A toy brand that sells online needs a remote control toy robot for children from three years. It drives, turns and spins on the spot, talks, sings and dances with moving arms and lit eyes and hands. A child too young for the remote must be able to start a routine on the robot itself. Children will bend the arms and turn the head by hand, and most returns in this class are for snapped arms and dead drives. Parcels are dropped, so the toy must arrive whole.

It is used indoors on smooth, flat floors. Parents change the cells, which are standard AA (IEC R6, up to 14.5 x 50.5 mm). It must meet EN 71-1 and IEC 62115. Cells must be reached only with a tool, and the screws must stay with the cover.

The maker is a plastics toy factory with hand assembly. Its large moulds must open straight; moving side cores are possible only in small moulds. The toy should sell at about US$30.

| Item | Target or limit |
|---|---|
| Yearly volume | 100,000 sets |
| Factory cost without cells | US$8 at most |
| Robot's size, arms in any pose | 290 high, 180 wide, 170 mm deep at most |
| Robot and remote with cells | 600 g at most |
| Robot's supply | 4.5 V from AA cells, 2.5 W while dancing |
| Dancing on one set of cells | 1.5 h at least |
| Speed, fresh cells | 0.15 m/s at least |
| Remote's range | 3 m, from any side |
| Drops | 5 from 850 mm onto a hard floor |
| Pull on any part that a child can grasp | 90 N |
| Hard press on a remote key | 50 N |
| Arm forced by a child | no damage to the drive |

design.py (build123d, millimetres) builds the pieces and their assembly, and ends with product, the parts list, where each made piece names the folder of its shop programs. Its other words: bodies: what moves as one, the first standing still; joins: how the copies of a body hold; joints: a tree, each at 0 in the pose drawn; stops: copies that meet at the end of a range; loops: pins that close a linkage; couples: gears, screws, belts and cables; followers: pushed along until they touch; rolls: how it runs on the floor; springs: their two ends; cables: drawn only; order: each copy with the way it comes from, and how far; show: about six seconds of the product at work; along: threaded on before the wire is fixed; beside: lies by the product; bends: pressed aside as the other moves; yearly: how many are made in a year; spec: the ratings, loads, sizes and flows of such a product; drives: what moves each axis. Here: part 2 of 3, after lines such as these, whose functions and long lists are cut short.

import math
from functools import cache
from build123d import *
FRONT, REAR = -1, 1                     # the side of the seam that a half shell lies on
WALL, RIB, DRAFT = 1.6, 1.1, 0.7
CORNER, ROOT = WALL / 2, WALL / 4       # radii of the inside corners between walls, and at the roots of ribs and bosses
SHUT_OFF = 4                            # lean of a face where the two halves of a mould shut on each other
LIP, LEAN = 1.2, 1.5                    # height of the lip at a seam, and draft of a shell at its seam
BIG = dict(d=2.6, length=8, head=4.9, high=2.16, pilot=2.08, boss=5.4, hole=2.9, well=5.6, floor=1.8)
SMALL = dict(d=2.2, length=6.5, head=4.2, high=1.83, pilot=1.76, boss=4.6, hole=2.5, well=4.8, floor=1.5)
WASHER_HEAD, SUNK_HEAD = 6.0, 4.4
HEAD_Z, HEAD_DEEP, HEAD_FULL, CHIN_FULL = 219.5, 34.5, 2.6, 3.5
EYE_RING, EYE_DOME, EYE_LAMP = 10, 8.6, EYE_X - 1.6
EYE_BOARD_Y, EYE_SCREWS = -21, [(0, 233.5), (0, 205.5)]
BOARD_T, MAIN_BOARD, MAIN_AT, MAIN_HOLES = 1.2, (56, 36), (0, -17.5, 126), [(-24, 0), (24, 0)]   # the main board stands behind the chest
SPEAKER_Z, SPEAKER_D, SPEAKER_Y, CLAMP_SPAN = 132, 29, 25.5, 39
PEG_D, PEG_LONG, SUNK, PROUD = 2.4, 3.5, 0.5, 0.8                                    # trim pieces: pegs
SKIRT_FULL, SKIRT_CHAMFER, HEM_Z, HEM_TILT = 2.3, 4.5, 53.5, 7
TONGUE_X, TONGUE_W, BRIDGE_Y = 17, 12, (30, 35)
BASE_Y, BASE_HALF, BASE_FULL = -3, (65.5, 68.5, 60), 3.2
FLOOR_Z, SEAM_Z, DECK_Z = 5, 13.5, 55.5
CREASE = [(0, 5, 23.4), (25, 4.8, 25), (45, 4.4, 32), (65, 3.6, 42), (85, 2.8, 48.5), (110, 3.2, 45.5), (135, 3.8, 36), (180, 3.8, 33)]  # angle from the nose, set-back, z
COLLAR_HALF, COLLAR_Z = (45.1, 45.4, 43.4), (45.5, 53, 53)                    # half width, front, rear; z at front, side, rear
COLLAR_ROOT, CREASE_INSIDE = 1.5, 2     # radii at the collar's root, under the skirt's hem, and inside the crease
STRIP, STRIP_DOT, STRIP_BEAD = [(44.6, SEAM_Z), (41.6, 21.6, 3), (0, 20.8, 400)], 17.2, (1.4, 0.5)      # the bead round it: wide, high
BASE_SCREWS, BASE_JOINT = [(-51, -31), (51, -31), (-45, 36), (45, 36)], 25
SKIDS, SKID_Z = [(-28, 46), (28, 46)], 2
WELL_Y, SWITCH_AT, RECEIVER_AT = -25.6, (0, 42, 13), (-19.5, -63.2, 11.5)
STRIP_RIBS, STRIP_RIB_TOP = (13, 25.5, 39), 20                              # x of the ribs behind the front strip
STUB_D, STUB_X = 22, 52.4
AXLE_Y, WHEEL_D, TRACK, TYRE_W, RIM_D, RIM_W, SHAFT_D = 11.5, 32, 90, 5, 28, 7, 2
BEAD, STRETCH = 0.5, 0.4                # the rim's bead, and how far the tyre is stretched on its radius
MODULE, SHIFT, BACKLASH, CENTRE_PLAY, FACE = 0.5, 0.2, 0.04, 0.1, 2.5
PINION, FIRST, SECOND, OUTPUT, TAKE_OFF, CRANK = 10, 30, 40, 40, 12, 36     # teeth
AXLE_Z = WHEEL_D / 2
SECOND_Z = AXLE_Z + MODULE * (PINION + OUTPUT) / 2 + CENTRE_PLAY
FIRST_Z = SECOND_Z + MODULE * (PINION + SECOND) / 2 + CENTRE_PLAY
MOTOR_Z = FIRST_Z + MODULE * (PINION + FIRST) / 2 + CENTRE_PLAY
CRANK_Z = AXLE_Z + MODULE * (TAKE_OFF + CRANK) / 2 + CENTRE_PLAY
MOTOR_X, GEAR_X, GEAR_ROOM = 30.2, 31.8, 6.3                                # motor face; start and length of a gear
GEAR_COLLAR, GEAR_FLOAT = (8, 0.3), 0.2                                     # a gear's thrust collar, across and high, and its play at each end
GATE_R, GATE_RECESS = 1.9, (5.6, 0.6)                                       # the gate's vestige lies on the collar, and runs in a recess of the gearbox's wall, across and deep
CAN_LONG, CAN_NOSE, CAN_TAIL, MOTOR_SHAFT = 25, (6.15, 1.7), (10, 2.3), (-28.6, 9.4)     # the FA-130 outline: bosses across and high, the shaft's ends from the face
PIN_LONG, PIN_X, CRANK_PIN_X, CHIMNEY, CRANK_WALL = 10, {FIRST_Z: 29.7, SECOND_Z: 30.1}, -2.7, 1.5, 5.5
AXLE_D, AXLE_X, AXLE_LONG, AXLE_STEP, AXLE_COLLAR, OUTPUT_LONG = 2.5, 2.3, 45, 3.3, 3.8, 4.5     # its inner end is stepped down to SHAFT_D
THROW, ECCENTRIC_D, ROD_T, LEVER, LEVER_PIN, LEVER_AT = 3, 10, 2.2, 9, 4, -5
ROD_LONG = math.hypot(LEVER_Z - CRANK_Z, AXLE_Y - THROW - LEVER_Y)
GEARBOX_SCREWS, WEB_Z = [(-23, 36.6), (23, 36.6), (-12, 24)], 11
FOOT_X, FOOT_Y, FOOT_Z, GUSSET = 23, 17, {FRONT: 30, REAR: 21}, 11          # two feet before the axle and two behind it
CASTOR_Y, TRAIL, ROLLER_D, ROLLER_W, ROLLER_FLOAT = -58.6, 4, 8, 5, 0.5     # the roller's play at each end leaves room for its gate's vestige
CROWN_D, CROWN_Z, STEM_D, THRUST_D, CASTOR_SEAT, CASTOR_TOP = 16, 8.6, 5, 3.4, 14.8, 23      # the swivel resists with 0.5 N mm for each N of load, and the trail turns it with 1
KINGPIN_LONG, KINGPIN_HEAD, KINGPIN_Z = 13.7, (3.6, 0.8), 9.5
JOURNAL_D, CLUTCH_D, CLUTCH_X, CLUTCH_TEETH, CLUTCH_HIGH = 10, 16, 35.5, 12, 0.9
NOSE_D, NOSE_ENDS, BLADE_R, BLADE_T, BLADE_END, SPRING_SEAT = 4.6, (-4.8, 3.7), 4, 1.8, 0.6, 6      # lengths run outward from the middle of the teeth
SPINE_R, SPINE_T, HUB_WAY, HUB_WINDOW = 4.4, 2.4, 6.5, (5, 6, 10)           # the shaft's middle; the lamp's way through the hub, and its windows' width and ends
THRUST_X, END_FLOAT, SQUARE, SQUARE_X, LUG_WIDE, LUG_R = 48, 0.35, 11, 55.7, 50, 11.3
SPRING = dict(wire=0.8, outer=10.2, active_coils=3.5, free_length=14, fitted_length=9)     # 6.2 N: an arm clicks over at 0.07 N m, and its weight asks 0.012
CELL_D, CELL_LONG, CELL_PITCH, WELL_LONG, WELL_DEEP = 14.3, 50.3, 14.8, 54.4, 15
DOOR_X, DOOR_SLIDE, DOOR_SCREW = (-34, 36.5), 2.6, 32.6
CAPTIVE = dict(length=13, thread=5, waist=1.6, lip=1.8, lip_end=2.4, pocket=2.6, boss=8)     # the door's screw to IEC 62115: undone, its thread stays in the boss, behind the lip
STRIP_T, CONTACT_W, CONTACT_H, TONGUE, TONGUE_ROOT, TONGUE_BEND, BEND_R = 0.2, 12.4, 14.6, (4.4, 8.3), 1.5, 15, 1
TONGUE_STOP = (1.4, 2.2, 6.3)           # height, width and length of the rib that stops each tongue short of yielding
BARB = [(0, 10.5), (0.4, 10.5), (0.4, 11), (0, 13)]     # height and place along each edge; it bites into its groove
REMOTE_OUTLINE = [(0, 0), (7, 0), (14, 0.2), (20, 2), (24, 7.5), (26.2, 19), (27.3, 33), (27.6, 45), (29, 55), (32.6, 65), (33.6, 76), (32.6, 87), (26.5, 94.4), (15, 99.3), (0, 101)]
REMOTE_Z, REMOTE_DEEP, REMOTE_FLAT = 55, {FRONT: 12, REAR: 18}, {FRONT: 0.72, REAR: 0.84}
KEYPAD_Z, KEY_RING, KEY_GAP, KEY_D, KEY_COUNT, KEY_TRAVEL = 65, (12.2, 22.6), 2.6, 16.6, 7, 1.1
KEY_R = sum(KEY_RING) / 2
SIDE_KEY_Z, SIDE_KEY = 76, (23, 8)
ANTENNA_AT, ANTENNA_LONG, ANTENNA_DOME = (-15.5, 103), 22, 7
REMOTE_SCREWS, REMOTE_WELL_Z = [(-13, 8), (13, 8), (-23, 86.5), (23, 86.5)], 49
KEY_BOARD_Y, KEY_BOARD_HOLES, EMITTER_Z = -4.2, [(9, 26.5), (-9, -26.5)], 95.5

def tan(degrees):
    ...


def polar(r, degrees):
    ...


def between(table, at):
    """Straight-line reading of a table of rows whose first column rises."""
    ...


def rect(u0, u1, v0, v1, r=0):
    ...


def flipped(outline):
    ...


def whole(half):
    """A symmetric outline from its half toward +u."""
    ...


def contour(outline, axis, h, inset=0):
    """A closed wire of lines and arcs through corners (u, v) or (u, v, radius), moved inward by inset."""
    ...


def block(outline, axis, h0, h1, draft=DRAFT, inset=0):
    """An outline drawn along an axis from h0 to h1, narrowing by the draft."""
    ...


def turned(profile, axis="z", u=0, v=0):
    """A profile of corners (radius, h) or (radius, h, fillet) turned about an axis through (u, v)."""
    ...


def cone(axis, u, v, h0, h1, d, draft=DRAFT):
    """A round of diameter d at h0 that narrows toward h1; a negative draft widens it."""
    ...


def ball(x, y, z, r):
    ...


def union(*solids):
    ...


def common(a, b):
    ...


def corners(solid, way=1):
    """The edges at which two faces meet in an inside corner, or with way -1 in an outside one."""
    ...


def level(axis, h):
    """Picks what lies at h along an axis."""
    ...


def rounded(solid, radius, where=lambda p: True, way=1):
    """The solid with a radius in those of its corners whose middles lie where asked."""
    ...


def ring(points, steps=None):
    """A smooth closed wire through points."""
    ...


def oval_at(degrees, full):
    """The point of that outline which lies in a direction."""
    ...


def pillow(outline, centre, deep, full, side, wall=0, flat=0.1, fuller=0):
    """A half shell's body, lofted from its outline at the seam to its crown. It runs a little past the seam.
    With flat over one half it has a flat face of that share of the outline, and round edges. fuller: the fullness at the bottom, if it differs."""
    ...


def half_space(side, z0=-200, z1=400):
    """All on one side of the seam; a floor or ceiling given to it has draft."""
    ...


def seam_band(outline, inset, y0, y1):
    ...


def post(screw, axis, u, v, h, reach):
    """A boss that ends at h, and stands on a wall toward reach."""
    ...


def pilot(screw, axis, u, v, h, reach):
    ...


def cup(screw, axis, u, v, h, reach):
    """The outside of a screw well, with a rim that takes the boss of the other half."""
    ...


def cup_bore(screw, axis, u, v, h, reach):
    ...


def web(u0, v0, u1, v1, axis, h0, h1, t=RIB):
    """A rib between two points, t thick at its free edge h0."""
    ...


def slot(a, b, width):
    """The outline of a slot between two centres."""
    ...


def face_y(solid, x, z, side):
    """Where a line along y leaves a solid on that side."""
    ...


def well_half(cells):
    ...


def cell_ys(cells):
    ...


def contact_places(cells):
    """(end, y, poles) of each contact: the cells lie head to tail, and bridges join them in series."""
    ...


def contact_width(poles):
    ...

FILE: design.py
def door_slot(grow=0):
    """The outline that the door's boss slides in."""
    return slot((DOOR_SCREW, 0), (DOOR_SCREW + DOOR_SLIDE, 0), BIG["boss"] + 0.4 + 2 * grow)


def well_walls(cells):
    half, top = well_half(cells), 2 * WALL + WELL_DEEP
    box = block(rect(-WELL_LONG / 2 - 1.7, WELL_LONG / 2 + 1.7, -half - 1.7, half + 1.7, 2.4), "z", 0.8, top, 0.55)
    parts = [block(rect(DOOR_X[0] + 4.4, DOOR_X[1] + DOOR_SLIDE + 1.6, -half - 3, half + 3, 2), "z", 0.8, 2 * WALL), rounded(box, 2, level("z", top), -1),
             block(door_slot(1.3), "z", 0.9, CAPTIVE["boss"] + WALL)]
    return [rounded(union(*parts), ROOT, level("z", 2 * WALL)), post(SMALL, "z", DOOR_SCREW, 0, CAPTIVE["length"] + 2.2, CAPTIVE["boss"] + 1)]


def well_pocket(cells):
    """The door's recess and the cells' room, with a grooved rib beside each contact and a stop behind each tongue."""
    half, end, top = well_half(cells), WELL_LONG / 2, WALL + WELL_DEEP
    with BuildPart() as pocket:
        add(rounded(block(rect(-end, end, -half - 0.15, half + 0.15), "z", WALL, top, 0.55, -0.15), CORNER, lambda p: p.Z > WALL + 1 and abs(p.Y) > half, -1))
        edges = {(way, round(y + k * (contact_width(poles) / 2 + 1.2), 2)) for way, y, poles in contact_places(cells) for k in (1, -1)}
        add([block([(way * (end - x), y + v) for x, v in ((-1, -1.1), (0.8, -1.1), (0.8, -2.2), (1.95, -2.2), (1.95, 2.2), (0.8, 2.2), (0.8, 1.1), (-1, 1.1))], "z", top + 0.1, WALL, 0.55) for way, y in sorted(edges)], mode=Mode.SUBTRACT)
        high, wide, long = TONGUE_STOP
        add([block(rect(way * (end - high), way * (end + 1), y - wide / 2, y + wide / 2), "z", top - long, top + 0.1, -0.55) for way in (1, -1) for y in cell_ys(cells)], mode=Mode.SUBTRACT)
        add(block(rect(DOOR_X[0] - 0.1, DOOR_X[1] + DOOR_SLIDE, -half - 1.5, half + 1.5, 1), "z", -1, WALL, 0))
        add(block(door_slot(), "z", 1, CAPTIVE["boss"]))
    return pocket.part


def well_windows(cells):
    """Ways for the door's tabs and the solder tabs, and the pilot of the door's screw."""
    half, end = well_half(cells), WELL_LONG / 2
    tabs = [block(rect(DOOR_X[0] - 0.1, DOOR_X[0] + 4.3, -half - 1.5, half + 1.5), "z", 0, 2 * WALL + 1, 0)]
    lugs = [block(rect(way * (end - 1.2), way * end, y - way * 2.3, y - way * 5.1), "z", WELL_DEEP, WELL_DEEP + 6, 0) for way, y, poles in contact_places(cells) if poles == 1]
    return tabs + lugs + [pilot(SMALL, "z", DOOR_SCREW, 0, CAPTIVE["boss"], CAPTIVE["length"] + 0.9)]


def door(cells):
    half = well_half(cells) + 1.35
    with BuildPart() as lid:
        with BuildSketch(Plane.XY.offset(WALL)):
            with Locations((sum(DOOR_X) / 2, 0)):
                RectangleRounded(DOOR_X[1] - DOOR_X[0], 2 * half, 1)
        extrude(amount=-WALL, taper=2)
        add([block(rect(DOOR_X[0] - DOOR_SLIDE + 0.2, DOOR_X[0] + 1.5, y - 3.5, y + 3.5, 0.8), "z", WALL, WALL + 1.3, 3) for y in (half / 2, -half / 2)])
        add([block(rect(x - 0.5, x + 0.5, 3 - half, half - 3), "z", WALL, WALL + 0.5, 3) for x in (-15, 15)])    # keep the cells down
        add(cone("z", DOOR_SCREW, 0, WALL, CAPTIVE["boss"], BIG["boss"]))
        add(cone("z", DOOR_SCREW, 0, CAPTIVE["lip_end"], CAPTIVE["boss"], CAPTIVE["pocket"], -DRAFT), mode=Mode.SUBTRACT)
        with Locations(Plane((DOOR_SCREW, 0, 0), z_dir=(0, 0, -1))):
            CounterSinkHole(CAPTIVE["lip"] / 2, SUNK_HEAD / 2 + 0.05, counter_sink_angle=90)
    return lid.part


def make_battery_door():
    return door(3)


def make_remote_door():
    return door(2)


def contact_tab():
    """Near edge, far edge and length of the solder tab."""
    return TONGUE[0] / 2 + 0.8, TONGUE[0] / 2 + 2.6, 6


def contact_flat(poles):
    """The blank: a bar at the mouth with barbed legs, a spring tongue for each cell, and on an end contact a solder tab."""
    half, (wide, long) = contact_width(poles) / 2, TONGUE
    barb = [(half + high, y) for high, y in BARB]
    outline = [(-half, 0), (half, 0), *barb, (half, CONTACT_H)]
    if poles == 1:
        near, far, tab = contact_tab()
        outline += [(far, CONTACT_H), (far, CONTACT_H + tab), (near, CONTACT_H + tab)]
    for k in range(poles):
        x = ((poles - 1) / 2 - k) * CELL_PITCH
        outline += [(x + wide / 2 + 0.8, CONTACT_H)] * (poles > 1) + [(x + wide / 2 + 0.8, TONGUE_ROOT), (x + wide / 2, TONGUE_ROOT), (x + wide / 2, TONGUE_ROOT + long),
                    (x - wide / 2, TONGUE_ROOT + long), (x - wide / 2, TONGUE_ROOT), (x - wide / 2 - 0.8, TONGUE_ROOT), (x - wide / 2 - 0.8, CONTACT_H)]
    return outline + [(-half, CONTACT_H)] + flipped(barb)


def contact_hole(poles):
    """x, y and diameter of the wire's eye, or of a bridge's pilot hole."""
    return (sum(contact_tab()[:2]) / 2, CONTACT_H + 4.6, 0.9) if poles == 1 else (0, CONTACT_H - 3, 2)


TONGUE_START, BEND_K = TONGUE_ROOT + 0.5, 0.5
TONGUE_ARC = math.radians(TONGUE_BEND) * (BEND_R + BEND_K * STRIP_T)
TONGUE_STRAIGHT = TONGUE_ROOT + TONGUE[1] - TONGUE_START - TONGUE_ARC


def contact(poles):
    xs = [((poles - 1) / 2 - k) * CELL_PITCH for k in range(poles)]
    with BuildPart() as strip:
        add(block(contact_flat(poles), "z", 0, STRIP_T, 0))
        with Locations(contact_hole(poles)[:2]):
            Hole(contact_hole(poles)[2] / 2)
        add([block(rect(x - TONGUE[0] / 2 - 0.1, x + TONGUE[0] / 2 + 0.1, TONGUE_START, CONTACT_H), "z", -1, 1, 0) for x in xs], mode=Mode.SUBTRACT)
        for x in xs:
            root = Face(contour(rect(x - TONGUE[0] / 2, x + TONGUE[0] / 2, 0, STRIP_T), "y", TONGUE_START))
            hinge = Axis((0, TONGUE_START, STRIP_T + BEND_R), (1, 0, 0))
            add(Solid.revolve(root, TONGUE_BEND, hinge))
            add(Solid.extrude(root.rotate(hinge, TONGUE_BEND), Vector(0, *polar(TONGUE_STRAIGHT, TONGUE_BEND))))
    return strip.part


def make_bridge_contact():
    return contact(2)


def make_end_contact():
    return contact(1)


def contact_place(way, y):
    return Plane((way * WELL_LONG / 2, y, WALL + WELL_DEEP - CONTACT_H), x_dir=(0, -way, 0), z_dir=(-way, 0, 0)).location


def cell_place(cells, k):
    way = (-1) ** k
    return Plane((-way * CELL_LONG / 2, cell_ys(cells)[k], WALL + WELL_DEEP - CELL_D / 2), z_dir=(way, 0, 0)).location


# Base

ROUND = range(-180, 180, 10)            # directions from the nose


def base_point(a, inset):
    u, v = oval_at(a - 90, BASE_FULL)
    return (BASE_HALF[0] - inset) * u, BASE_Y + (BASE_HALF[1 if v < 0 else 2] - inset) * v


def base_ring(z, inset=0):
    return ring([(*base_point(a, inset), z) for a in ROUND])


def from_nose(a):
    return abs((a + 180) % 360 - 180)


def crease(a):
    """Set-back and height of the crease, evened out over its neighbours."""
    return [sum(v) / 5 for v in zip(*(between(CREASE, from_nose(a + k)) for k in (-12, -6, 0, 6, 12)))]


def collar_point(a, inset):
    u, v = oval_at(a - 90, SKIRT_FULL)
    return (COLLAR_HALF[0] - inset) * u, (COLLAR_HALF[1 if v < 0 else 2] - inset) * v, COLLAR_Z[1] + (COLLAR_Z[0] - COLLAR_Z[1]) * max(-v, 0) ** 1.4


@cache
def cover_body(wall=0):
    """Wall, crease, sloping top and collar; with a wall, the room inside them."""
    flat = {a: polar(1, a)[1] ** 2 for a in ROUND}      # the top is flatter at the sides, so its wall lies deeper there
    rings = [base_ring(SEAM_Z - 2, wall - 0.1), base_ring(SEAM_Z + 1.2, wall + 0.1),
             ring([(*base_point(a, crease(a)[0] + wall * 0.85), crease(a)[1] - wall * (0.65 + 0.15 * flat[a])) for a in ROUND]),
             ring([(*collar_point(a, wall)[:2], collar_point(a, 0)[2] - wall * (0.4 + 0.35 * flat[a])) for a in ROUND]),
             ring([(*collar_point(a, wall + 0.4)[:2], DECK_Z - wall) for a in ROUND])]
    return Solid.make_loft(rings, ruled=True)


def strip_block(grow=0, draft=0):
    return block(whole([(STRIP[0][0] + 1.5, SEAM_Z - 4)] + STRIP[1:]), "y", -55, -82, draft, -grow)


def cover_windows():
    return [block(rect(x - TONGUE_W / 2 - 0.15, x + TONGUE_W / 2 + 0.15, side * BRIDGE_Y[0], side * BRIDGE_Y[1]), "z", DECK_Z - 3, DECK_Z + 2.4, 0) for x in (TONGUE_X, -TONGUE_X) for side in (FRONT, REAR)]


def cover_opening():
    return common(block(rect(-50, 50, -23, 23), "z", DECK_Z - 3, DECK_Z + 1, 0), Solid.extrude(Face(ring([(*collar_point(a, WALL + 0.7)[:2], DECK_Z - 3) for a in ROUND])), (0, 0, 4)))


def cover_room():
    """The room inside the cover, rounded at the crease and under the deck."""
    room = cover_body(WALL)
    _, _, crease_ring, _, _ = room.edges().filter_by(lambda edge: edge.is_closed).sort_by(Axis.Z)
    return rounded(room.fillet(CREASE_INSIDE, [crease_ring]), CORNER, level("z", DECK_Z - WALL), -1)


def make_base_cover():
    with BuildPart() as cover:
        add(rounded(cover_body(), COLLAR_ROOT))
        add(common(cover_body(-STRIP_BEAD[1]), strip_block(STRIP_BEAD[0])))
        add(block(rect(-90, 90, -90, 90), "z", 0, SEAM_Z, 0), mode=Mode.SUBTRACT)
        add([block(rect(x - TONGUE_W / 2 - 1.9, x + TONGUE_W / 2 + 1.9, side * BRIDGE_Y[0], side * BRIDGE_Y[1]), "z", DECK_Z - 0.5, DECK_Z + 4, 0.55) for x in (TONGUE_X, -TONGUE_X) for side in (FRONT, REAR)])   # bridges over the skirt's tongues
        add(cover_room(), mode=Mode.SUBTRACT)
        add([strip_block(0.1), cover_opening()] + cover_windows(), mode=Mode.SUBTRACT)
        bosses = [post(BIG, "z", x, y, BASE_JOINT, 60) for x, y in BASE_SCREWS] + [web(x, y, x * 1.4, y * 1.2, "z", BASE_JOINT + 1.5, 60) for x, y in BASE_SCREWS]
        add(common(Compound(union(*bosses).solids()), cover_body(WALL / 2)))
        add([pilot(BIG, "z", x, y, BASE_JOINT, max(p.Z for p, _ in cover_body(WALL).find_intersection_points(Axis((x, y, 0), (0, 0, 1)))) - 1) for x, y in BASE_SCREWS], mode=Mode.SUBTRACT)
    return cover.part


def make_front_strip():
    with BuildPart() as strip:
        add(common(cover_body(-0.05), strip_block(0.05, DRAFT)))
        add(common(cover_body(WALL + 0.1), strip_block(1, DRAFT)))                     # flange behind the cover
        add(cover_body(WALL + 1.2), mode=Mode.SUBTRACT)
        add(ball(0, face_y(cover_body(), 0, STRIP_DOT, FRONT) + 0.9, STRIP_DOT, 1.5))
        add(block(rect(-90, 90, SEAM_Z - 0.05, 40), "y", -57, -82, 0.55), mode=Mode.INTERSECT)
    return strip.part


def tray(wall=0):
    rows = [(FLOOR_Z + wall, 2.2 + wall * 0.5), (FLOOR_Z + 0.6 + wall * 0.7, 1.1 + wall * 0.8), (FLOOR_Z + 1.8 + wall * 0.3, 0.5 + wall), (SEAM_Z + bool(wall), wall)]
    return Solid.make_loft([base_ring(z, inset) for z, inset in rows], ruled=True)


WELL = Location((0, WELL_Y, FLOOR_Z))


def chassis_windows():
    """Openings for the wheels, the gear towers and the switch's knob."""
    wheel = [(28.9, AXLE_Y - 9.5), (41, AXLE_Y - 9.5), (41, AXLE_Y - 14.2), (49.5, AXLE_Y - 14.2), (49.5, AXLE_Y + 14.2), (41, AXLE_Y + 14.2), (41, AXLE_Y + 9.5), (28.9, AXLE_Y + 9.5)]
    return [block(o, "z", FLOOR_Z - 1, FLOOR_Z + 2 * WALL + 1, 0) for o in (wheel, flipped(wheel), rect(-4.5, 4.5, SWITCH_AT[1] - 3, SWITCH_AT[1] + 3, 1))]


def castor_socket(grow=0):
    """The room of the fork's crown and stem. They run clear of it, and a knock rests them on it."""
    crown, stem, step = CROWN_D / 2 + 0.5 + grow, STEM_D / 2 + 0.35 + grow, CROWN_Z + WALL + 0.4 + grow
    return turned([(0, FLOOR_Z - 1 + grow * 1.2), (crown, FLOOR_Z - 1 + grow * 1.2), (crown - 0.12, step, CORNER + grow * 0.75), (stem, step, ROOT), (stem - 0.06, CASTOR_SEAT + grow, ROOT), (0, CASTOR_SEAT + grow)], "z", 0, CASTOR_Y)


def strip_ribs():
    """From the tray's wall back to the battery well. They bear the front strip over its whole height."""
    back, t, span = WELL_Y - well_half(3) - 1, 1.3, (STRIP_RIB_TOP, FLOOR_Z + WALL / 2)
    flared = whole([(t / 2, -80), (t / 2, back - 0.7, CORNER), (t / 2 + 1.1, back - 0.3), (t / 2 + 1.1, back)])       # it runs into the well's wall with a radius
    ribs = [block([(way * x + u, *rest) for u, *rest in flared], "z", *span, -DRAFT) for x in STRIP_RIBS[:-1] for way in (1, -1)]
    ribs = Compound(ribs + [web(way * STRIP_RIBS[-1], -80, way * STRIP_RIBS[-1], back, "z", *span, t) for way in (1, -1)])
    return [common(ribs, cover_body(WALL + 1.4)), common(ribs, tray(WALL / 2)).cut(block(rect(-90, 90, -90, 90), "z", SEAM_Z - 0.3, 40, 0))]


def make_chassis():
    top, floor, well_top = FLOOR_Z + WALL / 2, FLOOR_Z + WALL, FLOOR_Z + 2 * WALL + WELL_DEEP
    (sx, sy, sz), (rx, ry, rz) = SWITCH_AT, RECEIVER_AT
    with BuildPart() as chassis:
        add(tray())
        add(rounded(Solid.make_loft([base_ring(floor, WALL + 0.55), base_ring(SEAM_Z + 1, WALL)], ruled=True), CORNER, level("z", floor), -1), mode=Mode.SUBTRACT)
        add([WELL * wall for wall in well_walls(3)])
        add([castor_socket(WALL), cone("z", 0, CASTOR_Y, CASTOR_SEAT + 1, CASTOR_TOP, SHAFT_D + 3.4)])
        add([cup(BIG, "z", x, y, BASE_JOINT, top) for x, y in BASE_SCREWS])
        add([cone("z", x, y, top, SKID_Z, 10, 25) for x, y in SKIDS])
        for way, (cup_x, cup_y) in zip((-1, 1), BASE_SCREWS[2:]):
            x, rear = way * FOOT_X, AXLE_Y + FOOT_Y
            add([post(BIG, "z", x, AXLE_Y - FOOT_Y, FOOT_Z[FRONT], well_top - 1.2), post(BIG, "z", x, rear, FOOT_Z[REAR], top)])
            add(web(x, WELL_Y + well_half(3) + 1, x, rear, "z", WEB_Z + 2, top, 1.2))       # cradle of the gearbox
            add(web(x, rear, cup_x, cup_y, "z", FOOT_Z[REAR] - 2, top, 1.2))                # leads the foot's load to the cover's screw
        add([post(SMALL, "z", sx + x, sy, sz, top) for x in (7.5, -7.5)])
        add(block(rect(rx - 4.4, rx + 4.4, ry - 3.4, ry + 3.4, 0.8), "z", top, rz + 2))
        add(strip_ribs())
        on_floor, on_ledge = level("z", floor), level("z", SEAM_Z - 0.3)
        by_well = lambda p: abs(p.Y - WELL_Y) < well_half(3) + 4 and p.Z < well_top - 1
        add(rounded(chassis.part, ROOT, lambda p: on_floor(p) or not (by_well(p) or on_ledge(p))), mode=Mode.REPLACE)
        add([WELL * well_pocket(3)] + [WELL * w for w in well_windows(3)] + chassis_windows() + [castor_socket()], mode=Mode.SUBTRACT)
        holes = [bore(RUNNING, CASTOR_SEAT, CASTOR_TOP).translate((0, CASTOR_Y, 0))]
        holes += [cup_bore(BIG, "z", x, y, BASE_JOINT, 0) for x, y in BASE_SCREWS]
        holes += [rounded(cone("z", x, y, floor + 0.1, SKID_Z + WALL, 7.4, 25), CORNER, level("z", SKID_Z + WALL), -1) for x, y in SKIDS]
        holes += [rounded(pilot(BIG, "z", x, AXLE_Y + side * FOOT_Y, FOOT_Z[side], z), ROOT, level("z", z), -1) for x in (FOOT_X, -FOOT_X) for side, z in ((FRONT, well_top - 0.2), (REAR, floor))]
        holes += [block(rect(x - 2, x + 2, AXLE_Y - WALL - 0.1, AXLE_Y + WALL + 0.1), "z", WEB_Z, WEB_Z + 3, -2) for x in (FOOT_X, -FOOT_X)]
        holes += [pilot(SMALL, "z", sx + x, sy, sz, FLOOR_Z + 1.3) for x in (7.5, -7.5)]
        holes += [block(rect(rx - 3.05, rx + 3.05, ry - 2.05, ry + 2.05), "z", rz, rz + 3, 0), rounded(block(rect(rx - 2.9, rx + 2.9, ry - 1.4, ry + 1.4, CORNER), "z", rz + 1, floor), ROOT, level("z", floor), -1)]
        add(holes, mode=Mode.SUBTRACT)
    return chassis.part


def make_castor_fork():
    """About its swivel axis, the floor at z = 0. Only the small collar on its stem bears on the chassis."""
    inner, outer, axle = ROLLER_W / 2 + ROLLER_FLOAT, ROLLER_W / 2 + 2, ROLLER_D / 2
    with BuildPart() as fork:
        add(cone("z", 0, 0, CROWN_Z, CROWN_Z + WALL, CROWN_D, 2))
        add([cone("z", 0, 0, CROWN_Z + 1, CASTOR_SEAT - 0.4, STEM_D), cone("z", 0, 0, CASTOR_SEAT - 1, CASTOR_SEAT, THRUST_D, 0)])
        for way in (1, -1):
            cheek = block([(-TRAIL - 2.4, axle - 2.4, 2.2), (-TRAIL + 2.4, axle - 2.4, 2.2), (3.5, CROWN_Z + 0.5), (-TRAIL - 2.5, CROWN_Z + 0.5)], "x", way * inner, way * outer, 0)
            add(common(cheek, block(rect(way * inner, way * outer, -20, 20), "z", CROWN_Z + 0.5, 0, 0.55)))
        add([blind_bore(PRESSED, CASTOR_SEAT, KINGPIN_Z), fork_bore()], mode=Mode.SUBTRACT)
    return fork.part


def fork_bore():
    return cone("x", -TRAIL, ROLLER_D / 2, -12, 12, SHAFT_D - 0.05, 0)


def make_roller():
    with BuildPart() as roller:
        with BuildSketch(Plane.XZ):
            with Locations((SHAFT_D / 2 + 0.08, 0)):
                Rectangle(ROLLER_D / 2 - SHAFT_D / 2 - 0.08, ROLLER_W, align=(Align.MIN, Align.CENTER))
        revolve(axis=Axis.Z)
        fillet(roller.edges().filter_by(GeomType.CIRCLE).group_by(SortBy.RADIUS)[-1], 1.4)
    return roller.part


# Gears: involute, 20 degrees, each about z

def teeth(count, shift):
    """The outline of a gear; a pinion (shift above 0) has a tooth on +x, a wheel a gap."""
    pitch = MODULE * count / 2
    base, tip, root = pitch * math.cos(math.radians(20)), pitch + MODULE * (0.98 + shift), pitch - MODULE * (1.25 - shift)
    inv = lambda r: math.sqrt(max(r * r / base / base - 1, 0)) - math.acos(min(base / r, 1))
    half = lambda r: math.degrees((MODULE * (math.pi / 2 + 2 * shift * tan(20)) - BACKLASH) / (2 * pitch) + inv(pitch) - inv(r))
    start, step, edges = max(base, root), 360 / count, []
    flank = (start, start * 0.55 + tip * 0.45, tip)
    for k in range(count):
        a = (k + (shift < 0) / 2) * step
        rise, fall = [polar(r, a - half(r)) for r in flank], [polar(r, a + half(r)) for r in flank[::-1]]
        foot, heel, following = polar(root, a - half(start)), polar(root, a + half(start)), polar(root, a + step - half(start))
        edges += [Edge.make_three_point_arc(*rise), Edge.make_line(rise[-1], fall[0]), Edge.make_three_point_arc(*fall), Edge.make_line(heel, following)]
        if base > root + 0.01:
            edges += [Edge.make_line(foot, rise[0]), Edge.make_line(fall[-1], heel)]
    return Face(Wire(edges))


def toothed(count, shift, z0, z1):
    return Solid.extrude(teeth(count, shift).translate((0, 0, z0)), (0, 0, z1 - z0))


RUNNING, PRESSED, AXLE_SEAT = SHAFT_D + 0.15, SHAFT_D - 0.05, AXLE_D - 0.03


def bore(d, z0, z1):
    """A bore with a lead-in at each end."""
    return turned([(0, z0), (d / 2 + 0.2, z0), (d / 2, z0 + 0.2), (d / 2, z1 - 0.2), (d / 2 + 0.2, z1), (0, z1)])


def blind_bore(d, mouth, floor):
    """A bore with a lead-in, and a floor that the shaft is pressed against."""
    return turned([(0, mouth), (d / 2 + 0.2, mouth), (d / 2, mouth + math.copysign(0.2, floor - mouth)), (d / 2, floor), (0, floor)])


def make_motor_pinion():
    with BuildPart() as gear:
        add(toothed(PINION, SHIFT, 0, FACE + 0.8))
        add(bore(PRESSED, 0, FACE + 0.8), mode=Mode.SUBTRACT)
    return gear.part


TAKE_OFF_LONG, TAKE_OFF_CAP = FACE + 1.3, (3.6, AXLE_X - CHIMNEY)       # the cap over the axle's end, across and high


def make_take_off_pinion():
    """Its mouth at z = 0. Its teeth end with the axle, so the rod's big end passes beside them and over the cap however rod, crank and axle float."""
    across, high = TAKE_OFF_CAP
    end = TAKE_OFF_LONG - high
    with BuildPart() as gear:
        add(toothed(TAKE_OFF, SHIFT, 0, end))
        add(cone("z", 0, 0, end, TAKE_OFF_LONG, across, 30))
        add(blind_bore(PRESSED, 0, end), mode=Mode.SUBTRACT)
    return gear.part


def collared_wheel(count):
    """A wheel on its thrust collar, whose face lies at z = 0."""
    across, high = GEAR_COLLAR
    return [cone("z", 0, 0, 0, high + 0.1, across, 0), toothed(count, -SHIFT, high, high + FACE)]


def compound(count):
    with BuildPart() as gear:
        add(collared_wheel(count))
        add(toothed(PINION, SHIFT, GEAR_COLLAR[1] + FACE, GEAR_ROOM))
        add(bore(RUNNING, 0, GEAR_ROOM), mode=Mode.SUBTRACT)
    return gear.part


def make_first_gear():
    return compound(FIRST)


def make_second_gear():
    return compound(SECOND)


def make_output_gear():
    """It passes over the axle's thin end, and is pressed on its knurl up to the collar."""
    with BuildPart() as gear:
        add(collared_wheel(OUTPUT))
        add(cone("z", 0, 0, FACE, OUTPUT_LONG, 4.1, 0))
        add(bore(AXLE_SEAT, 0, OUTPUT_LONG), mode=Mode.SUBTRACT)
    return gear.part


CRANK_BACK, CRANK_RIM = ROD_T / 2 + 0.3, 13.6       # the face that guides the rod, and the inside of the toothed rim
CRANK_WEB = CRANK_BACK + FACE
CRANK_FACE, CRANK_END = CRANK_WEB + TAKE_OFF_CAP[1], CRANK_WALL - GEAR_FLOAT


def crank_hollow():
    """The room within the rim, which is wider than the web to reach over the take-off pinion's teeth."""
    return cone("z", 0, 0, CRANK_WEB, CRANK_END, CRANK_RIM, -DRAFT)


def make_crank_gear():
    """The eccentric lies about z = 0, with its centre toward +y."""
    low, face = -ROD_T / 2 - 0.2, CRANK_BACK
    with BuildPart() as gear:
        with BuildSketch(Plane.XY.offset(low)):
            with Locations((0, THROW)):
                Circle(ECCENTRIC_D / 2)
            with Locations((0, THROW + 1.2)):
                Circle(2.2, mode=Mode.SUBTRACT)
        extrude(amount=face - low)
        add(toothed(CRANK, -SHIFT, face, CRANK_FACE))
        add(crank_hollow(), mode=Mode.SUBTRACT)
        add(cone("z", 0, 0, CRANK_WEB, CRANK_END, GEAR_COLLAR[0]))
        add(bore(RUNNING, low, CRANK_END), mode=Mode.SUBTRACT)
    return gear.part


# Headed pins: outlines as (radius, z), and knurls as (from, to), which are rolled on and drawn smooth
POINT, GEAR_SEAT = 0.3, GEAR_X - AXLE_X
AXLE_KNURLS = [(0.4, AXLE_STEP - 0.4), (GEAR_SEAT + 0.4, GEAR_SEAT + OUTPUT_LONG - 0.6), (AXLE_LONG - 5.2, AXLE_LONG - 0.5)]
ROLLER_KNURLS, KINGPIN_KNURLS = [(PIN_LONG - 1.9, PIN_LONG - 0.4)], [(0.4, CASTOR_SEAT - KINGPIN_Z - 0.6)]
PIN_TIP = [(0, 0), (SHAFT_D / 2 - POINT, 0), (SHAFT_D / 2, POINT)]
ROLLER_PIN = PIN_TIP + [(r, PIN_LONG - z) for r, z in PIN_TIP[::-1]]
KINGPIN = PIN_TIP + [(SHAFT_D / 2, KINGPIN_LONG), (KINGPIN_HEAD[0] / 2, KINGPIN_LONG), (KINGPIN_HEAD[0] / 2, KINGPIN_LONG + KINGPIN_HEAD[1]), (0, KINGPIN_LONG + KINGPIN_HEAD[1])]
AXLE = PIN_TIP + [(SHAFT_D / 2, AXLE_STEP), (AXLE_D / 2, AXLE_STEP + 0.5), (AXLE_D / 2, GEAR_SEAT + OUTPUT_LONG), (AXLE_COLLAR / 2, GEAR_SEAT + OUTPUT_LONG), (AXLE_COLLAR / 2, GEAR_SEAT + GEAR_ROOM),
                  (AXLE_D / 2, GEAR_SEAT + GEAR_ROOM), (AXLE_D / 2, AXLE_LONG - POINT), (AXLE_D / 2 - POINT, AXLE_LONG), (0, AXLE_LONG)]


def headed(outline):
    with BuildPart() as pin:
        with BuildSketch(Plane.XZ):
            Polygon(*outline, align=None)
        revolve(axis=Axis.Z)
    return pin.part


def make_axle():
    """The thin end takes the take-off pinion on the left; on the right its knurl hangs free in the bearing's bore."""
    return headed(AXLE)


def make_roller_pin():
    return headed(ROLLER_PIN)


def make_castor_pin():
    return headed(KINGPIN)


def wheel_bore():
    return blind_bore(AXLE_SEAT, -RIM_W / 2, AXLE_X + AXLE_LONG - TRACK / 2)


def make_wheel():
    """z runs outward from the middle of the tread."""
    r, half = RIM_D / 2, RIM_W / 2
    with BuildPart() as wheel:
        side = [(r + BEAD, 0.5), (r, 0.8), (r - 0.04, half - 0.4), (r - 0.4, half), (r - 1.4, half), (r - 1.5, 0.8), (2.8, 0.8), (2.7, half), (0, half)]
        add(turned([(u, -z) for u, z in side[::-1]] + side))
        add([web(*polar(2, a), *polar(r - 1, a), "z", half - 0.6, 0) for a in range(0, 360, 60)])
        add(wheel_bore(), mode=Mode.SUBTRACT)
    return wheel.part


def make_tyre():
    """As moulded, with a groove for the rim's bead."""
    r = RIM_D / 2 - STRETCH
    with BuildPart() as tyre:
        side = [(WHEEL_D / 2, TYRE_W / 2, 1), (r, TYRE_W / 2), (r, 1.1), (r + BEAD, 0.7)]
        add(turned([(p[0], -p[1], *p[2:]) for p in side[::-1]] + side))
    return tyre.part


# Gearbox: two shells that meet in the plane of all its shafts, y = 0. The gears run greased on steel pins, and only their collars touch it

def chamber(outline, x0, x1, side, wall=0):
    """A side outline between two walls that have draft, with round edges; with a wall, the room inside it."""
    lo, hi = min(x0, x1), max(x0, x1)
    solid = common(block(outline, "x", lo - 1, hi + 1, 0, wall), block(rect(lo, hi, -20, 90), "y", -side * bool(wall), side * 15, 0.55, -0.01 * bool(wall)))
    return rounded(solid, CORNER + (WALL - wall) * 0.9, lambda p: side * p.Y > 0.01, -1)


TOWER = [(-12.5, AXLE_Z - 12.5, 12.3), (12.5, AXLE_Z - 12.5, 12.3), (12.3, FIRST_Z + 0.5, 12), (4.8, MOTOR_Z + 5.6, 4), (-4.8, MOTOR_Z + 5.6, 4), (-12.3, FIRST_Z + 0.5, 12)]
CRANK_CASE = [(-6, AXLE_Z - 5.8, 5), (6, AXLE_Z - 5.8, 5), (12.3, AXLE_Z + 6, 12), (12.2, FIRST_Z + 1.6, 2.6), (0, FIRST_Z + 1.9), (-12.2, FIRST_Z + 1.6, 2.6), (-12.3, AXLE_Z + 6, 12)]
CAN_FLAT, CAN_WALL = 7.56, 1.5
GEARBOX_TOP = MOTOR_Z + CAN_FLAT + CAN_WALL + 0.5       # at the seam; it leans, so that the mould shuts well in its windows

def motor_can(x0, x1, side, grow):
    """The cradle of a 130 can, 20 x 15, or its outside."""
    lo, hi, outside = min(x0, x1), max(x0, x1), grow == CAN_WALL
    can = common(cone("x", 0, MOTOR_Z, x0, x1, 20 + 2 * grow, 0), block(rect(lo, hi, MOTOR_Z - CAN_FLAT - grow, GEARBOX_TOP + 1 if outside else MOTOR_Z + CAN_FLAT + grow), "y", -side, side * 14, 0.55))
    return common(can, under_gearbox_top(side)) if outside else rounded(can, CORNER, lambda p: side * p.Y > 0.01, -1)


def under_gearbox_top(side):
    return block(rect(-60, 60, -20, GEARBOX_TOP), "y", 0, side * 30, SHUT_OFF)


GEAR_WALLS = (GEAR_X - GEAR_FLOAT, GEAR_X + GEAR_ROOM + GEAR_FLOAT)


def gate_recess(z, wall, way):
    """In the wall that a gear's collar faces."""
    r, floor = GATE_RECESS[0] / 2, wall + way * GATE_RECESS[1]
    return turned([(0, wall - way), (r, wall - way), (r, floor, ROOT), (0, floor)], "x", 0, z)


def gearbox_room(side):
    inner, outer = GEAR_WALLS
    rooms = [chamber(CRANK_CASE, -CHIMNEY, CRANK_WALL, side, WALL), gate_recess(CRANK_Z, CRANK_WALL, 1)]
    tail = MOTOR_X - CAN_LONG - CAN_TAIL[1] - 0.2
    for way in (1, -1):
        rooms += [gate_recess(FIRST_Z, way * inner, -way), gate_recess(SECOND_Z, way * outer, way), gate_recess(AXLE_Z, way * inner, -way)]
        rooms += [chamber(TOWER, way * inner, way * outer, side, WALL), motor_can(way * (MOTOR_X - CAN_LONG - 0.2), way * (MOTOR_X + 0.1), side, 0.06),
                  turned([(0, 0), (1.5, 0), (1.5, way * (tail - 0.2)), (CAN_TAIL[0] / 2 + 0.15, way * tail), (CAN_TAIL[0] / 2 + 0.15, way * 6), (0, way * 6)], "x", 0, MOTOR_Z),      # the rear boss, and the shaft's tail
                  cone("x", 0, MOTOR_Z, way * 29, way * 32, CAN_NOSE[0] + 0.1, 0)]
        rooms += [cone("x", 0, z, way * (x - 0.1), way * (x + PIN_LONG + 0.1), SHAFT_D + 0.02, 0) for z, x in PIN_X.items()]
    return rooms + [cone("x", 0, CRANK_Z, CRANK_PIN_X - 0.1, CRANK_PIN_X + PIN_LONG + 0.1, SHAFT_D + 0.02, 0)]


def gearbox_openings(side):
    """The axles' seats, the rod's chimney and the ways of the motor leads."""
    return [cone("x", 0, AXLE_Z, -45, 45, AXLE_D + 0.14, 0), block(rect(-CHIMNEY, CHIMNEY, FIRST_Z - 5, 70), "y", -side, side * 7)] + \
           [block(rect(way * 5.4, way * 9.7, MOTOR_Z + 6, 70), "y", -side, side * 2.5) for way in (1, -1)] + [cone("x", 0, MOTOR_Z, way * 37, way * 45, 2.8, 0) for way in (1, -1)]


def gearbox_foot(side, x):
    """A sole between two gussets, with a slot for its screw."""
    z, r, toe = FOOT_Z[side], BIG["hole"] / 2, side * (FOOT_Y + 3.5)
    channel = whole([(4.3, -0.15, 1), (4.3, GUSSET + 1), (2.7, GUSSET + 1), (2.7, 2.1, ROOT - 0.15)])
    with BuildPart() as foot:
        add(block([(x + u, z + v, *rest) for u, v, *rest in channel], "y", side, toe, 0.55))
        add(block([(side, z - 1), (toe + side, z - 1), (toe + side, z + 3), (side, z + GUSSET)], "x", x - 6, x + 6, 0), mode=Mode.INTERSECT)
        near, far = side * (FOOT_Y - r), side * (FOOT_Y + 8)
        add(block([(x - r, near, r - 0.1), (x + r, near, r - 0.1), (x + r + 0.2, far), (x - r - 0.2, far)], "z", z - 1, z + 3, 0), mode=Mode.SUBTRACT)
    return foot.part


def gearbox_body(side):
    """Gear towers, crank case, motor cradle and feet on one web, and the seats of the shafts."""
    first, last = GEAR_WALLS[0] - CAN_WALL, GEAR_WALLS[1] + CAN_WALL
    on_web = level("y", side * WALL)
    plate = block(rect(-MOTOR_X - 1, MOTOR_X + 1, WEB_Z, MOTOR_Z - 8), "y", 0, side * WALL)
    cases = [chamber(CRANK_CASE, -CHIMNEY - WALL, CRANK_WALL + WALL, side), motor_can(-MOTOR_X - 1.3, MOTOR_X + 1.3, side, CAN_WALL)] + [chamber(TOWER, way * first, way * last, side) for way in (1, -1)]
    body = rounded(union(plate, *cases), CORNER, on_web)
    body = rounded(union(body, *[gearbox_foot(side, x) for x in (FOOT_X, -FOOT_X)]), ROOT, on_web)
    seats = [cone("x", 0, AXLE_Z, -41, 41, 5.4, 0), cone("x", 0, CRANK_Z, CRANK_PIN_X - 1.3, CRANK_PIN_X + PIN_LONG + 1.3, 5.4, 0)]
    seats += [cone("x", 0, z, way * (x - 1.3), way * 41, 5.4, 0) for z, x in PIN_X.items() for way in (1, -1)]
    return common(union(body, *seats), half_space(side))


def make_gearbox_front():
    with BuildPart() as case:
        add(gearbox_body(FRONT))
        add([cone("y", x, z, -0.5, -7.5, BIG["boss"] + 1) for x, z in GEARBOX_SCREWS])
        fillet([edge for edge in corners(case.part) if edge.is_closed and level("y", -WALL)(edge @ 0)], CORNER)      # the boss that stands alone
        add(gearbox_room(FRONT) + gearbox_openings(FRONT) + [pilot(BIG, "y", x, z, 0, -8.5) for x, z in GEARBOX_SCREWS], mode=Mode.SUBTRACT)
    return case.part


def make_gearbox_rear():
    with BuildPart() as case:
        add(gearbox_body(REAR))
        add(gearbox_room(REAR) + gearbox_openings(REAR) + [cone("y", x, z, -1, 3, BIG["hole"], 0) for x, z in GEARBOX_SCREWS], mode=Mode.SUBTRACT)
    return case.part


# Arm drive

def make_push_rod():
    """Along +x from the middle of its big end."""
    with BuildPart() as rod:
        with BuildSketch(Plane.XY.offset(-ROD_T / 2)):
            Circle(ECCENTRIC_D / 2 + 2)
            Rectangle(ROD_LONG, 5, align=(Align.MIN, Align.CENTER))
            Circle(ECCENTRIC_D / 2 + 0.1, mode=Mode.SUBTRACT)
            with Locations((ROD_LONG, 0)):
                Circle(LEVER_PIN / 2 + 1.8)
                Circle(LEVER_PIN / 2 + 0.1, mode=Mode.SUBTRACT)
        extrude(amount=ROD_T)
        add([block(rect(38, ROD_LONG - 9, -0.7, 0.7, 0.6), "z", 0, z, 2) for z in (2.4, -2.4)])   # ribs against buckling
    return rod.part


SPRING_X = CLUTCH_X - SPRING_SEAT - SPRING["fitted_length"]


def blades(reach, thick, end):
    """A cross of four blades along z, with draft both ways from y = 0."""
    return [block(rect(-wide, wide, -end, end), "y", 0, side * high, 0.55) for wide, high in ((reach, thick / 2), (thick / 2, reach)) for side in (FRONT, REAR)]


def nose_pilot(way):
    end = CLUTCH_X + NOSE_ENDS[1]
    return pilot(SMALL, "z", 0, 0, way * end, way * (end - SMALL["length"] - 0.8))


def make_cross_shaft():
    """Along z, with its lever toward +x. The discs slide on its blades, far enough out that friction doesn't lock them; its noses carry the hubs."""
    face, r, (root, end) = ROD_T / 2 + 0.2, NOSE_D / 2, [CLUTCH_X + z for z in NOSE_ENDS]
    with BuildPart() as shaft:
        add(blades(SPINE_R, SPINE_T, SPRING_X - 1) + blades(BLADE_R, BLADE_T, CLUTCH_X + BLADE_END))
        for way in (1, -1):
            seat = SPRING["outer"] / 2 + 0.3
            add(turned([(0, way * (SPRING_X - 2)), (seat, way * (SPRING_X - 1.7)), (seat, way * (SPRING_X - 0.05)), (0, way * (SPRING_X + 0.2))]))      # the spring's seat
            add(turned([(0, way * (root - 1)), (r, way * root), (r, way * (end - 0.3)), (r - 0.3, way * end), (0, way * end)]))
        with BuildSketch(Plane.XY.offset(face)):
            SlotCenterPoint((LEVER / 2, 0), (LEVER, 0), LEVER_PIN + 1.8)
        extrude(amount=2.5)
        add(turned([(0, -face - 0.1), (LEVER_PIN / 2 - 0.4, -face - 0.1), (LEVER_PIN / 2, 0.3 - face), (LEVER_PIN / 2, face), (0, face)], "z", LEVER, 0))
        add([nose_pilot(1), nose_pilot(-1)], mode=Mode.SUBTRACT)
    return shaft.part


def face_teeth(way, crest):
    """A ring of V teeth about z = 0 that stands on the side way; crest: one of them lies on +x."""
    outer, inner, count = CLUTCH_D / 2 - 0.2, 4.5, 2 * CLUTCH_TEETH
    tops = [[Vector(*polar(r, 360 * k / count), -way * (-1) ** (k + (not crest)) * CLUTCH_HIGH / 2 * r / outer + way * 0.01) for k in range(count)] for r in (inner, outer)]
    feet = [[Vector(p.X, p.Y, way * 1.3) for p in row] for row in tops]
    rows = [tops[0], tops[1], feet[1], feet[0], tops[0]]
    faces = [Face(Wire.make_polygon([a[k - 1], a[k], b[k], b[k - 1]])) for a, b in zip(rows, rows[1:]) for k in range(count)]
    return Solid(Shell(faces)).fix()


def disc_pocket():
    """The way of the shaft's nose and four blades."""
    play, end = 0.16, -SPRING_SEAT - 0.1
    blade = rect(-BLADE_R - play, BLADE_R + play, -BLADE_T / 2 - play, BLADE_T / 2 + play)
    return union(cone("z", 0, 0, 0, end, NOSE_D + 2 * play, 0.55), block(blade, "z", 0, end, 0.55), block([(v, u, r) for u, v, r in blade], "z", 0, end, 0.55))


def make_clutch_disc():
    """z runs outward from the middle of the teeth."""
    with BuildPart() as disc:
        add(turned([(0, -SPRING_SEAT), (5.4, -SPRING_SEAT), (5.5, -2.8), (CLUTCH_D / 2, -2.8), (CLUTCH_D / 2, -0.85), (0, -0.85)]))
        add(face_teeth(-1, False))
        add(disc_pocket(), mode=Mode.SUBTRACT)
    return disc.part


HUB_THRUST, HUB_SQUARE, HUB_FLOOR = THRUST_X - CLUTCH_X, STUB_X - CLUTCH_X, NOSE_ENDS[1] - 0.05


def hub_bore():
    """The seat of the shaft's nose."""
    r = NOSE_D / 2 + 0.1
    return turned([(0, -2), (r + 0.3, -2), (r + 0.3, 0.85), (r, 1.15), (r, HUB_FLOOR), (0, HUB_FLOOR)])


def hub_mouth():
    """The way of the screw, whose washer head bears on its floor, and of the lamp's lead."""
    return cone("z", 0, 0, HUB_FLOOR, HUB_SQUARE + 20, HUB_WAY, -0.55)


def make_shoulder_hub():
    """z runs outward from the middle of the teeth, and the stop lug lies toward +x."""
    r, flange, corner = JOURNAL_D / 2, SQUARE_X + 0.35 - CLUTCH_X, SQUARE / math.sqrt(2)
    with BuildPart() as hub:
        add(turned([(0, 0.85), (CLUTCH_D / 2, 0.85), (CLUTCH_D / 2, 2.5), (r, 2.8), (r, HUB_THRUST - 2.2), (7.5, HUB_THRUST - 2), (7.5, HUB_THRUST - 0.12), (r, HUB_THRUST), (r, HUB_SQUARE + 1), (0, HUB_SQUARE + 1)]))
        add(face_teeth(1, True))
        add(block([(0, 0), polar(LUG_R, -LUG_WIDE / 2), (LUG_R, 0), polar(LUG_R, LUG_WIDE / 2)], "z", HUB_THRUST - 2.35, HUB_THRUST - 0.2, 0))
        add(common(block([polar(corner, a) for a in range(0, 360, 90)], "z", HUB_SQUARE - 1, flange + 1, 0), turned([(0, HUB_SQUARE - 0.45), (9, HUB_SQUARE + 0.1), (9, flange + 0.5), (0, flange + 0.5)])))
        add(turned([(0, flange - 0.3), (corner + 0.4, flange + 0.1), (corner + 0.4, flange + 1.4), (0, flange + 1.9)]))
        wide, *ends = HUB_WINDOW
        add([hub_bore(), hub_mouth()] + [block(rect(-wide / 2, wide / 2, *ends, 0.8), "y", 0, y, -1) for y in (8, -8)], mode=Mode.SUBTRACT)   # the lamp, or its plug, passes through
    return hub.part


def make_clutch_spring():
    with BuildPart() as spring:
        with BuildSketch():
            Circle(SPRING["outer"] / 2)
            Circle(SPRING["outer"] / 2 - SPRING["wire"], mode=Mode.SUBTRACT)
        extrude(amount=SPRING["fitted_length"])
    return spring.part


def make_speaker_clamp():
    """A strap that bows 0.4 over its pad, and presses the speaker home with 5 N."""
    with BuildPart() as clamp:
        with BuildSketch():
            SlotCenterToCenter(CLAMP_SPAN, 7)
        extrude(amount=1.5, taper=2)
        add(cone("z", 0, 0, 0.1, -0.4, 5, 20))
        with GridLocations(CLAMP_SPAN, 1, 2, 1):
            Hole(SMALL["hole"] / 2)
    return clamp.part


# Circuit boards, bare

def board(outline, holes):
    with BuildPart() as laminate:
        add(block(outline, "z", 0, BOARD_T, 0))
        for x, y, d in holes:
            with Locations((x, y)):
                Hole(d / 2)
    return laminate.part


BOARD_HOLE, LEAD_HOLE, LEAD_PITCH = 2.5, 0.9, 2.54
MAIN_OUTLINE = rect(-MAIN_BOARD[0] / 2, MAIN_BOARD[0] / 2, -MAIN_BOARD[1] / 2, MAIN_BOARD[1] / 2, 2)
EYE_OUTLINE = [(-5, -18, 2), (5, -18, 2), (5, -8, 1), (24, -8, 2), (24, 8, 2), (5, 8, 1), (5, 18, 2), (-5, 18, 2), (-5, 8, 1), (-24, 8, 2), (-24, -8, 2), (-5, -8, 1)]
EYE_HOLES = [(x, z - HEAD_Z) for x, z in EYE_SCREWS]
KEY_OUTLINE = whole([(14, -30, 2), (22.5, -12, 6), (24.5, 10, 6), (13.5, 30, 2)])
EMITTER_LEG, MAT_PEGS = 3, [(9, 0), (-9, 0)]
EMITTER_Y = EMITTER_Z - EMITTER_LEG - KEYPAD_Z
# JST XH, PH and ZH top-entry sockets: the body from its pins to the ends, front and back; its height alone and mated; the plug's ways for the wires; the board's holes
XH = dict(pitch=2.5, end=2.45, front=2.35, back=3.4, high=7, mated=9.8, way=1.5, hole=1.0)
PH = dict(pitch=2.0, end=1.95, front=1.7, back=2.8, high=6, mated=8, way=1.3, hole=0.75)
ZH = dict(pitch=1.5, end=1.5, front=1.3, back=2.2, high=4.5, mated=5.6, way=1.0, hole=0.73)
SOCKETS = {"battery": (22.5, -13.5, XH, 2), "left motor": (6, 13.8, PH, 2), "right motor": (-6, 13.8, PH, 2),
           "left fist": (12.5, 14.2, ZH, 2), "right fist": (-12.5, 14.2, ZH, 2), "speaker": (18.3, 14.2, ZH, 2), "eyes": (-18.3, 14.2, ZH, 2), "pad": (-24.1, 14.2, ZH, 2),
           "receiver": (-19, -14.2, ZH, 3)}       # x, y, series, pins; pin 1 toward -x
EYE_SOCKET, KEY_SUPPLY = (0, -4, ZH, 2), (4, -26.5, 3.6)


def pin_xs(series, pins):
    return [(k - (pins - 1) / 2) * series["pitch"] for k in range(pins)]


def socket_holes(x, y, series, pins):
    return [(x + u, y, series["hole"]) for u in pin_xs(series, pins)]


def make_main_board():
    return board(MAIN_OUTLINE, [(x, y, BOARD_HOLE) for x, y in MAIN_HOLES] + [hole for one in SOCKETS.values() for hole in socket_holes(*one)])


def make_eye_board():
    leads = [(x + k * LEAD_PITCH / 2, 0, LEAD_HOLE) for x in (EYE_LAMP, -EYE_LAMP) for k in (1, -1)]
    return board(EYE_OUTLINE, [(x, y, BOARD_HOLE) for x, y in EYE_HOLES] + leads + socket_holes(*EYE_SOCKET))


def make_key_board():
    return board(KEY_OUTLINE, [(x, y, BOARD_HOLE) for x, y in KEY_BOARD_HOLES + MAT_PEGS] + [(k * LEAD_PITCH / 2, EMITTER_Y, LEAD_HOLE) for k in (1, -1)])


# Remote

REMOTE_WELL = Plane((0, REMOTE_DEEP[REAR], REMOTE_WELL_Z), x_dir=(0, 0, 1), z_dir=(0, -1, 0)).location
KEY_FACE = WALL - REMOTE_DEEP[FRONT]    # the inside of the front, which the keys' flanges bear on
KEY_ANGLES = [90 + 360 * k / KEY_COUNT for k in range(KEY_COUNT)]
MAT_T, DOME_HIGH = 1.3, KEY_BOARD_Y - KEY_FACE - 2.2
PILL_D, PILL_T, PILL_GAP = 3, 0.5, 0.9
VENT_W, VENT_DEEP = 1.5, 0.3            # the air channel from each dome, in the mat's underside
RING_LEGS, CENTRE_LEGS = 6.7, 8.2       # how far a key's legs stand from its stem


@cache
def remote_pillow(side, wall=0):
    return pillow(whole(REMOTE_OUTLINE), (0, REMOTE_Z), REMOTE_DEEP[side], 2.2, side, wall, REMOTE_FLAT[side])


@cache
def remote_body(side, wall=0):
    r, (x, top) = ANTENNA_DOME - wall, ANTENNA_AT
    return union(remote_pillow(side, wall), turned([(0, top - 13), (r, top - 13), (r, top - wall, r - 2.9 + wall), (0, top - wall)], "z", x, 0))


def side_key_outline():
    return rect(-SIDE_KEY[1] / 2, SIDE_KEY[1] / 2, -SIDE_KEY[0] / 2, SIDE_KEY[0] / 2, 3)


def remote_openings():
    return [cone("z", ANTENNA_AT[0], 0, ANTENNA_AT[1] - 4, ANTENNA_AT[1] + 2, 5.6, 0), cone("z", 0, 0, EMITTER_Z + 1, 104, 5.1, 0)] + \
           [block([(y, z + SIDE_KEY_Z, r) for y, z, r in side_key_outline()], "x", way * 29.6, way * 38, 0, -0.15) for way in (1, -1)]


def remote_half(side):
    skin = remote_body(side, WALL / 2)
    lipped = block(rect(-50, 50, -5, SIDE_KEY_Z - 15), "y", -1, 3, 0)
    with BuildPart() as half:
        add(common(remote_body(side), half_space(side)))
        if side == FRONT:
            add(common(seam_band(whole(REMOTE_OUTLINE), WALL / 2, -0.5, LIP), lipped))
        else:
            add(common(seam_band(whole(REMOTE_OUTLINE), WALL / 2 - 0.01, -1, LIP + 0.1), lipped.translate((0, 0, 0.2))), mode=Mode.SUBTRACT)
        add(remote_body(side, WALL), mode=Mode.SUBTRACT)
        holder = block(rect(-4, 4, EMITTER_Z + 1.15, 103), "y", 0, side * 16, -DRAFT)     # seat of the emitter
        backs = [block(rect(way * 28.2, way * 29.35, SIDE_KEY_Z - 5, SIDE_KEY_Z + 5), "y", 0, side * 20, -DRAFT) for way in (1, -1)]   # hold the side inserts out
        add(common(Compound([holder, *backs]), skin))
        add(remote_openings(), mode=Mode.SUBTRACT)
    return half.part


def sector_key(grow=0):
    """The face of a ring key that lies toward +x."""
    inner, outer = KEY_RING[0] - grow, KEY_RING[1] + grow
    with BuildSketch() as face:
        Circle(outer)
        Circle(inner, mode=Mode.SUBTRACT)
        apex = (KEY_GAP / 2 - grow) / math.sin(math.pi / KEY_COUNT)
        Polygon((apex, 0), (apex + 40, -40 * tan(180 / KEY_COUNT)), (apex + 40, 40 * tan(180 / KEY_COUNT)), align=None, mode=Mode.INTERSECT)
        fillet(face.vertices(), 1.2 + grow)
    return face.sketch.face()


def round_key(grow=0):
    return Face(Wire.make_circle(KEY_D / 2 + grow))


def key_place(angle):
    return Plane((0, KEY_FACE, KEYPAD_Z), x_dir=(polar(1, angle)[0], 0, polar(1, angle)[1]), z_dir=(0, -1, 0)).location


def key(outline, at, legs):
    """z runs outward from the top of the flange."""
    with BuildPart() as cap:
        extrude(outline(), 2.9, dir=(0, 0, 1))
        fillet(cap.faces().sort_by(Axis.Z)[-1].edges(), 0.7)
        extrude(outline(0.9), 1, dir=(0, 0, -1))
        extrude(outline(-1.1).translate((0, 0, -1)), 2.6, dir=(0, 0, 1), mode=Mode.SUBTRACT)
        add(cone("z", at, 0, 1.7, -2.2, 2.8, 1))                                    # presses on the mat's dome
        add([cone("z", at, y, -0.5, KEY_FACE - KEY_BOARD_Y + KEY_TRAVEL, 1.8, 1) for y in (legs, -legs)])      # end its travel on the board
    return cap.part


def make_ring_key():
    return key(sector_key, KEY_R, RING_LEGS)


def make_centre_key():
    return key(round_key, 0, CENTRE_LEGS)


def key_spots():
    return [(0, 0)] + [polar(KEY_R, a) for a in KEY_ANGLES]


def make_key_mat():
    """It lies on the board at z = 0. The nub in each dome is cured onto a carbon pill, which bridges two lands."""
    with BuildPart() as mat:
        with BuildSketch():
            Circle(KEY_RING[1] + 0.2)
            with PolarLocations(math.hypot(KEY_R, RING_LEGS), KEY_COUNT, KEY_ANGLES[0] + 180 / KEY_COUNT):     # the keys' legs pass through
                Circle(2.7, mode=Mode.SUBTRACT)
            with PolarLocations(CENTRE_LEGS, 2, 90):
                Circle(1.2, mode=Mode.SUBTRACT)
        extrude(amount=MAT_T)
        with BuildSketch():     # the ring's domes breathe through the rim, the middle one through the holes for its key's legs
            with PolarLocations(KEY_RING[1], KEY_COUNT, KEY_ANGLES[0]):
                Rectangle(KEY_RING[1] - KEY_R, VENT_W)
            Rectangle(VENT_W, 2 * CENTRE_LEGS)
        extrude(amount=VENT_DEEP, mode=Mode.SUBTRACT)
        add([cone("z", x, y, 0, -BOARD_T - 0.8, BOARD_HOLE + 0.3, 5) for x, y in MAT_PEGS])      # pegs, tight in the board
        add([turned([(0, 0.5), (4.4, 0.5), (2.5, DOME_HIGH - 1.2), (2.4, DOME_HIGH + 0.1), (0, DOME_HIGH + 0.1)], "z", x, y) for x, y in key_spots()])
        add([turned([(0, -1), (3.8, -1), (3.8, 0.35), (2.1, DOME_HIGH - 1.75), (1.7, DOME_HIGH - 1.75), (1.6, PILL_GAP + PILL_T), (0, PILL_GAP + PILL_T)], "z", x, y) for x, y in key_spots()], mode=Mode.SUBTRACT)
    return mat.part


INLAY_PEGS = [(19.5, 39.6)]


def inlay_pegs(way):
    return [(way * x, z, face_y(remote_pillow(FRONT, SUNK), way * x, z, FRONT)) for x, z in INLAY_PEGS]
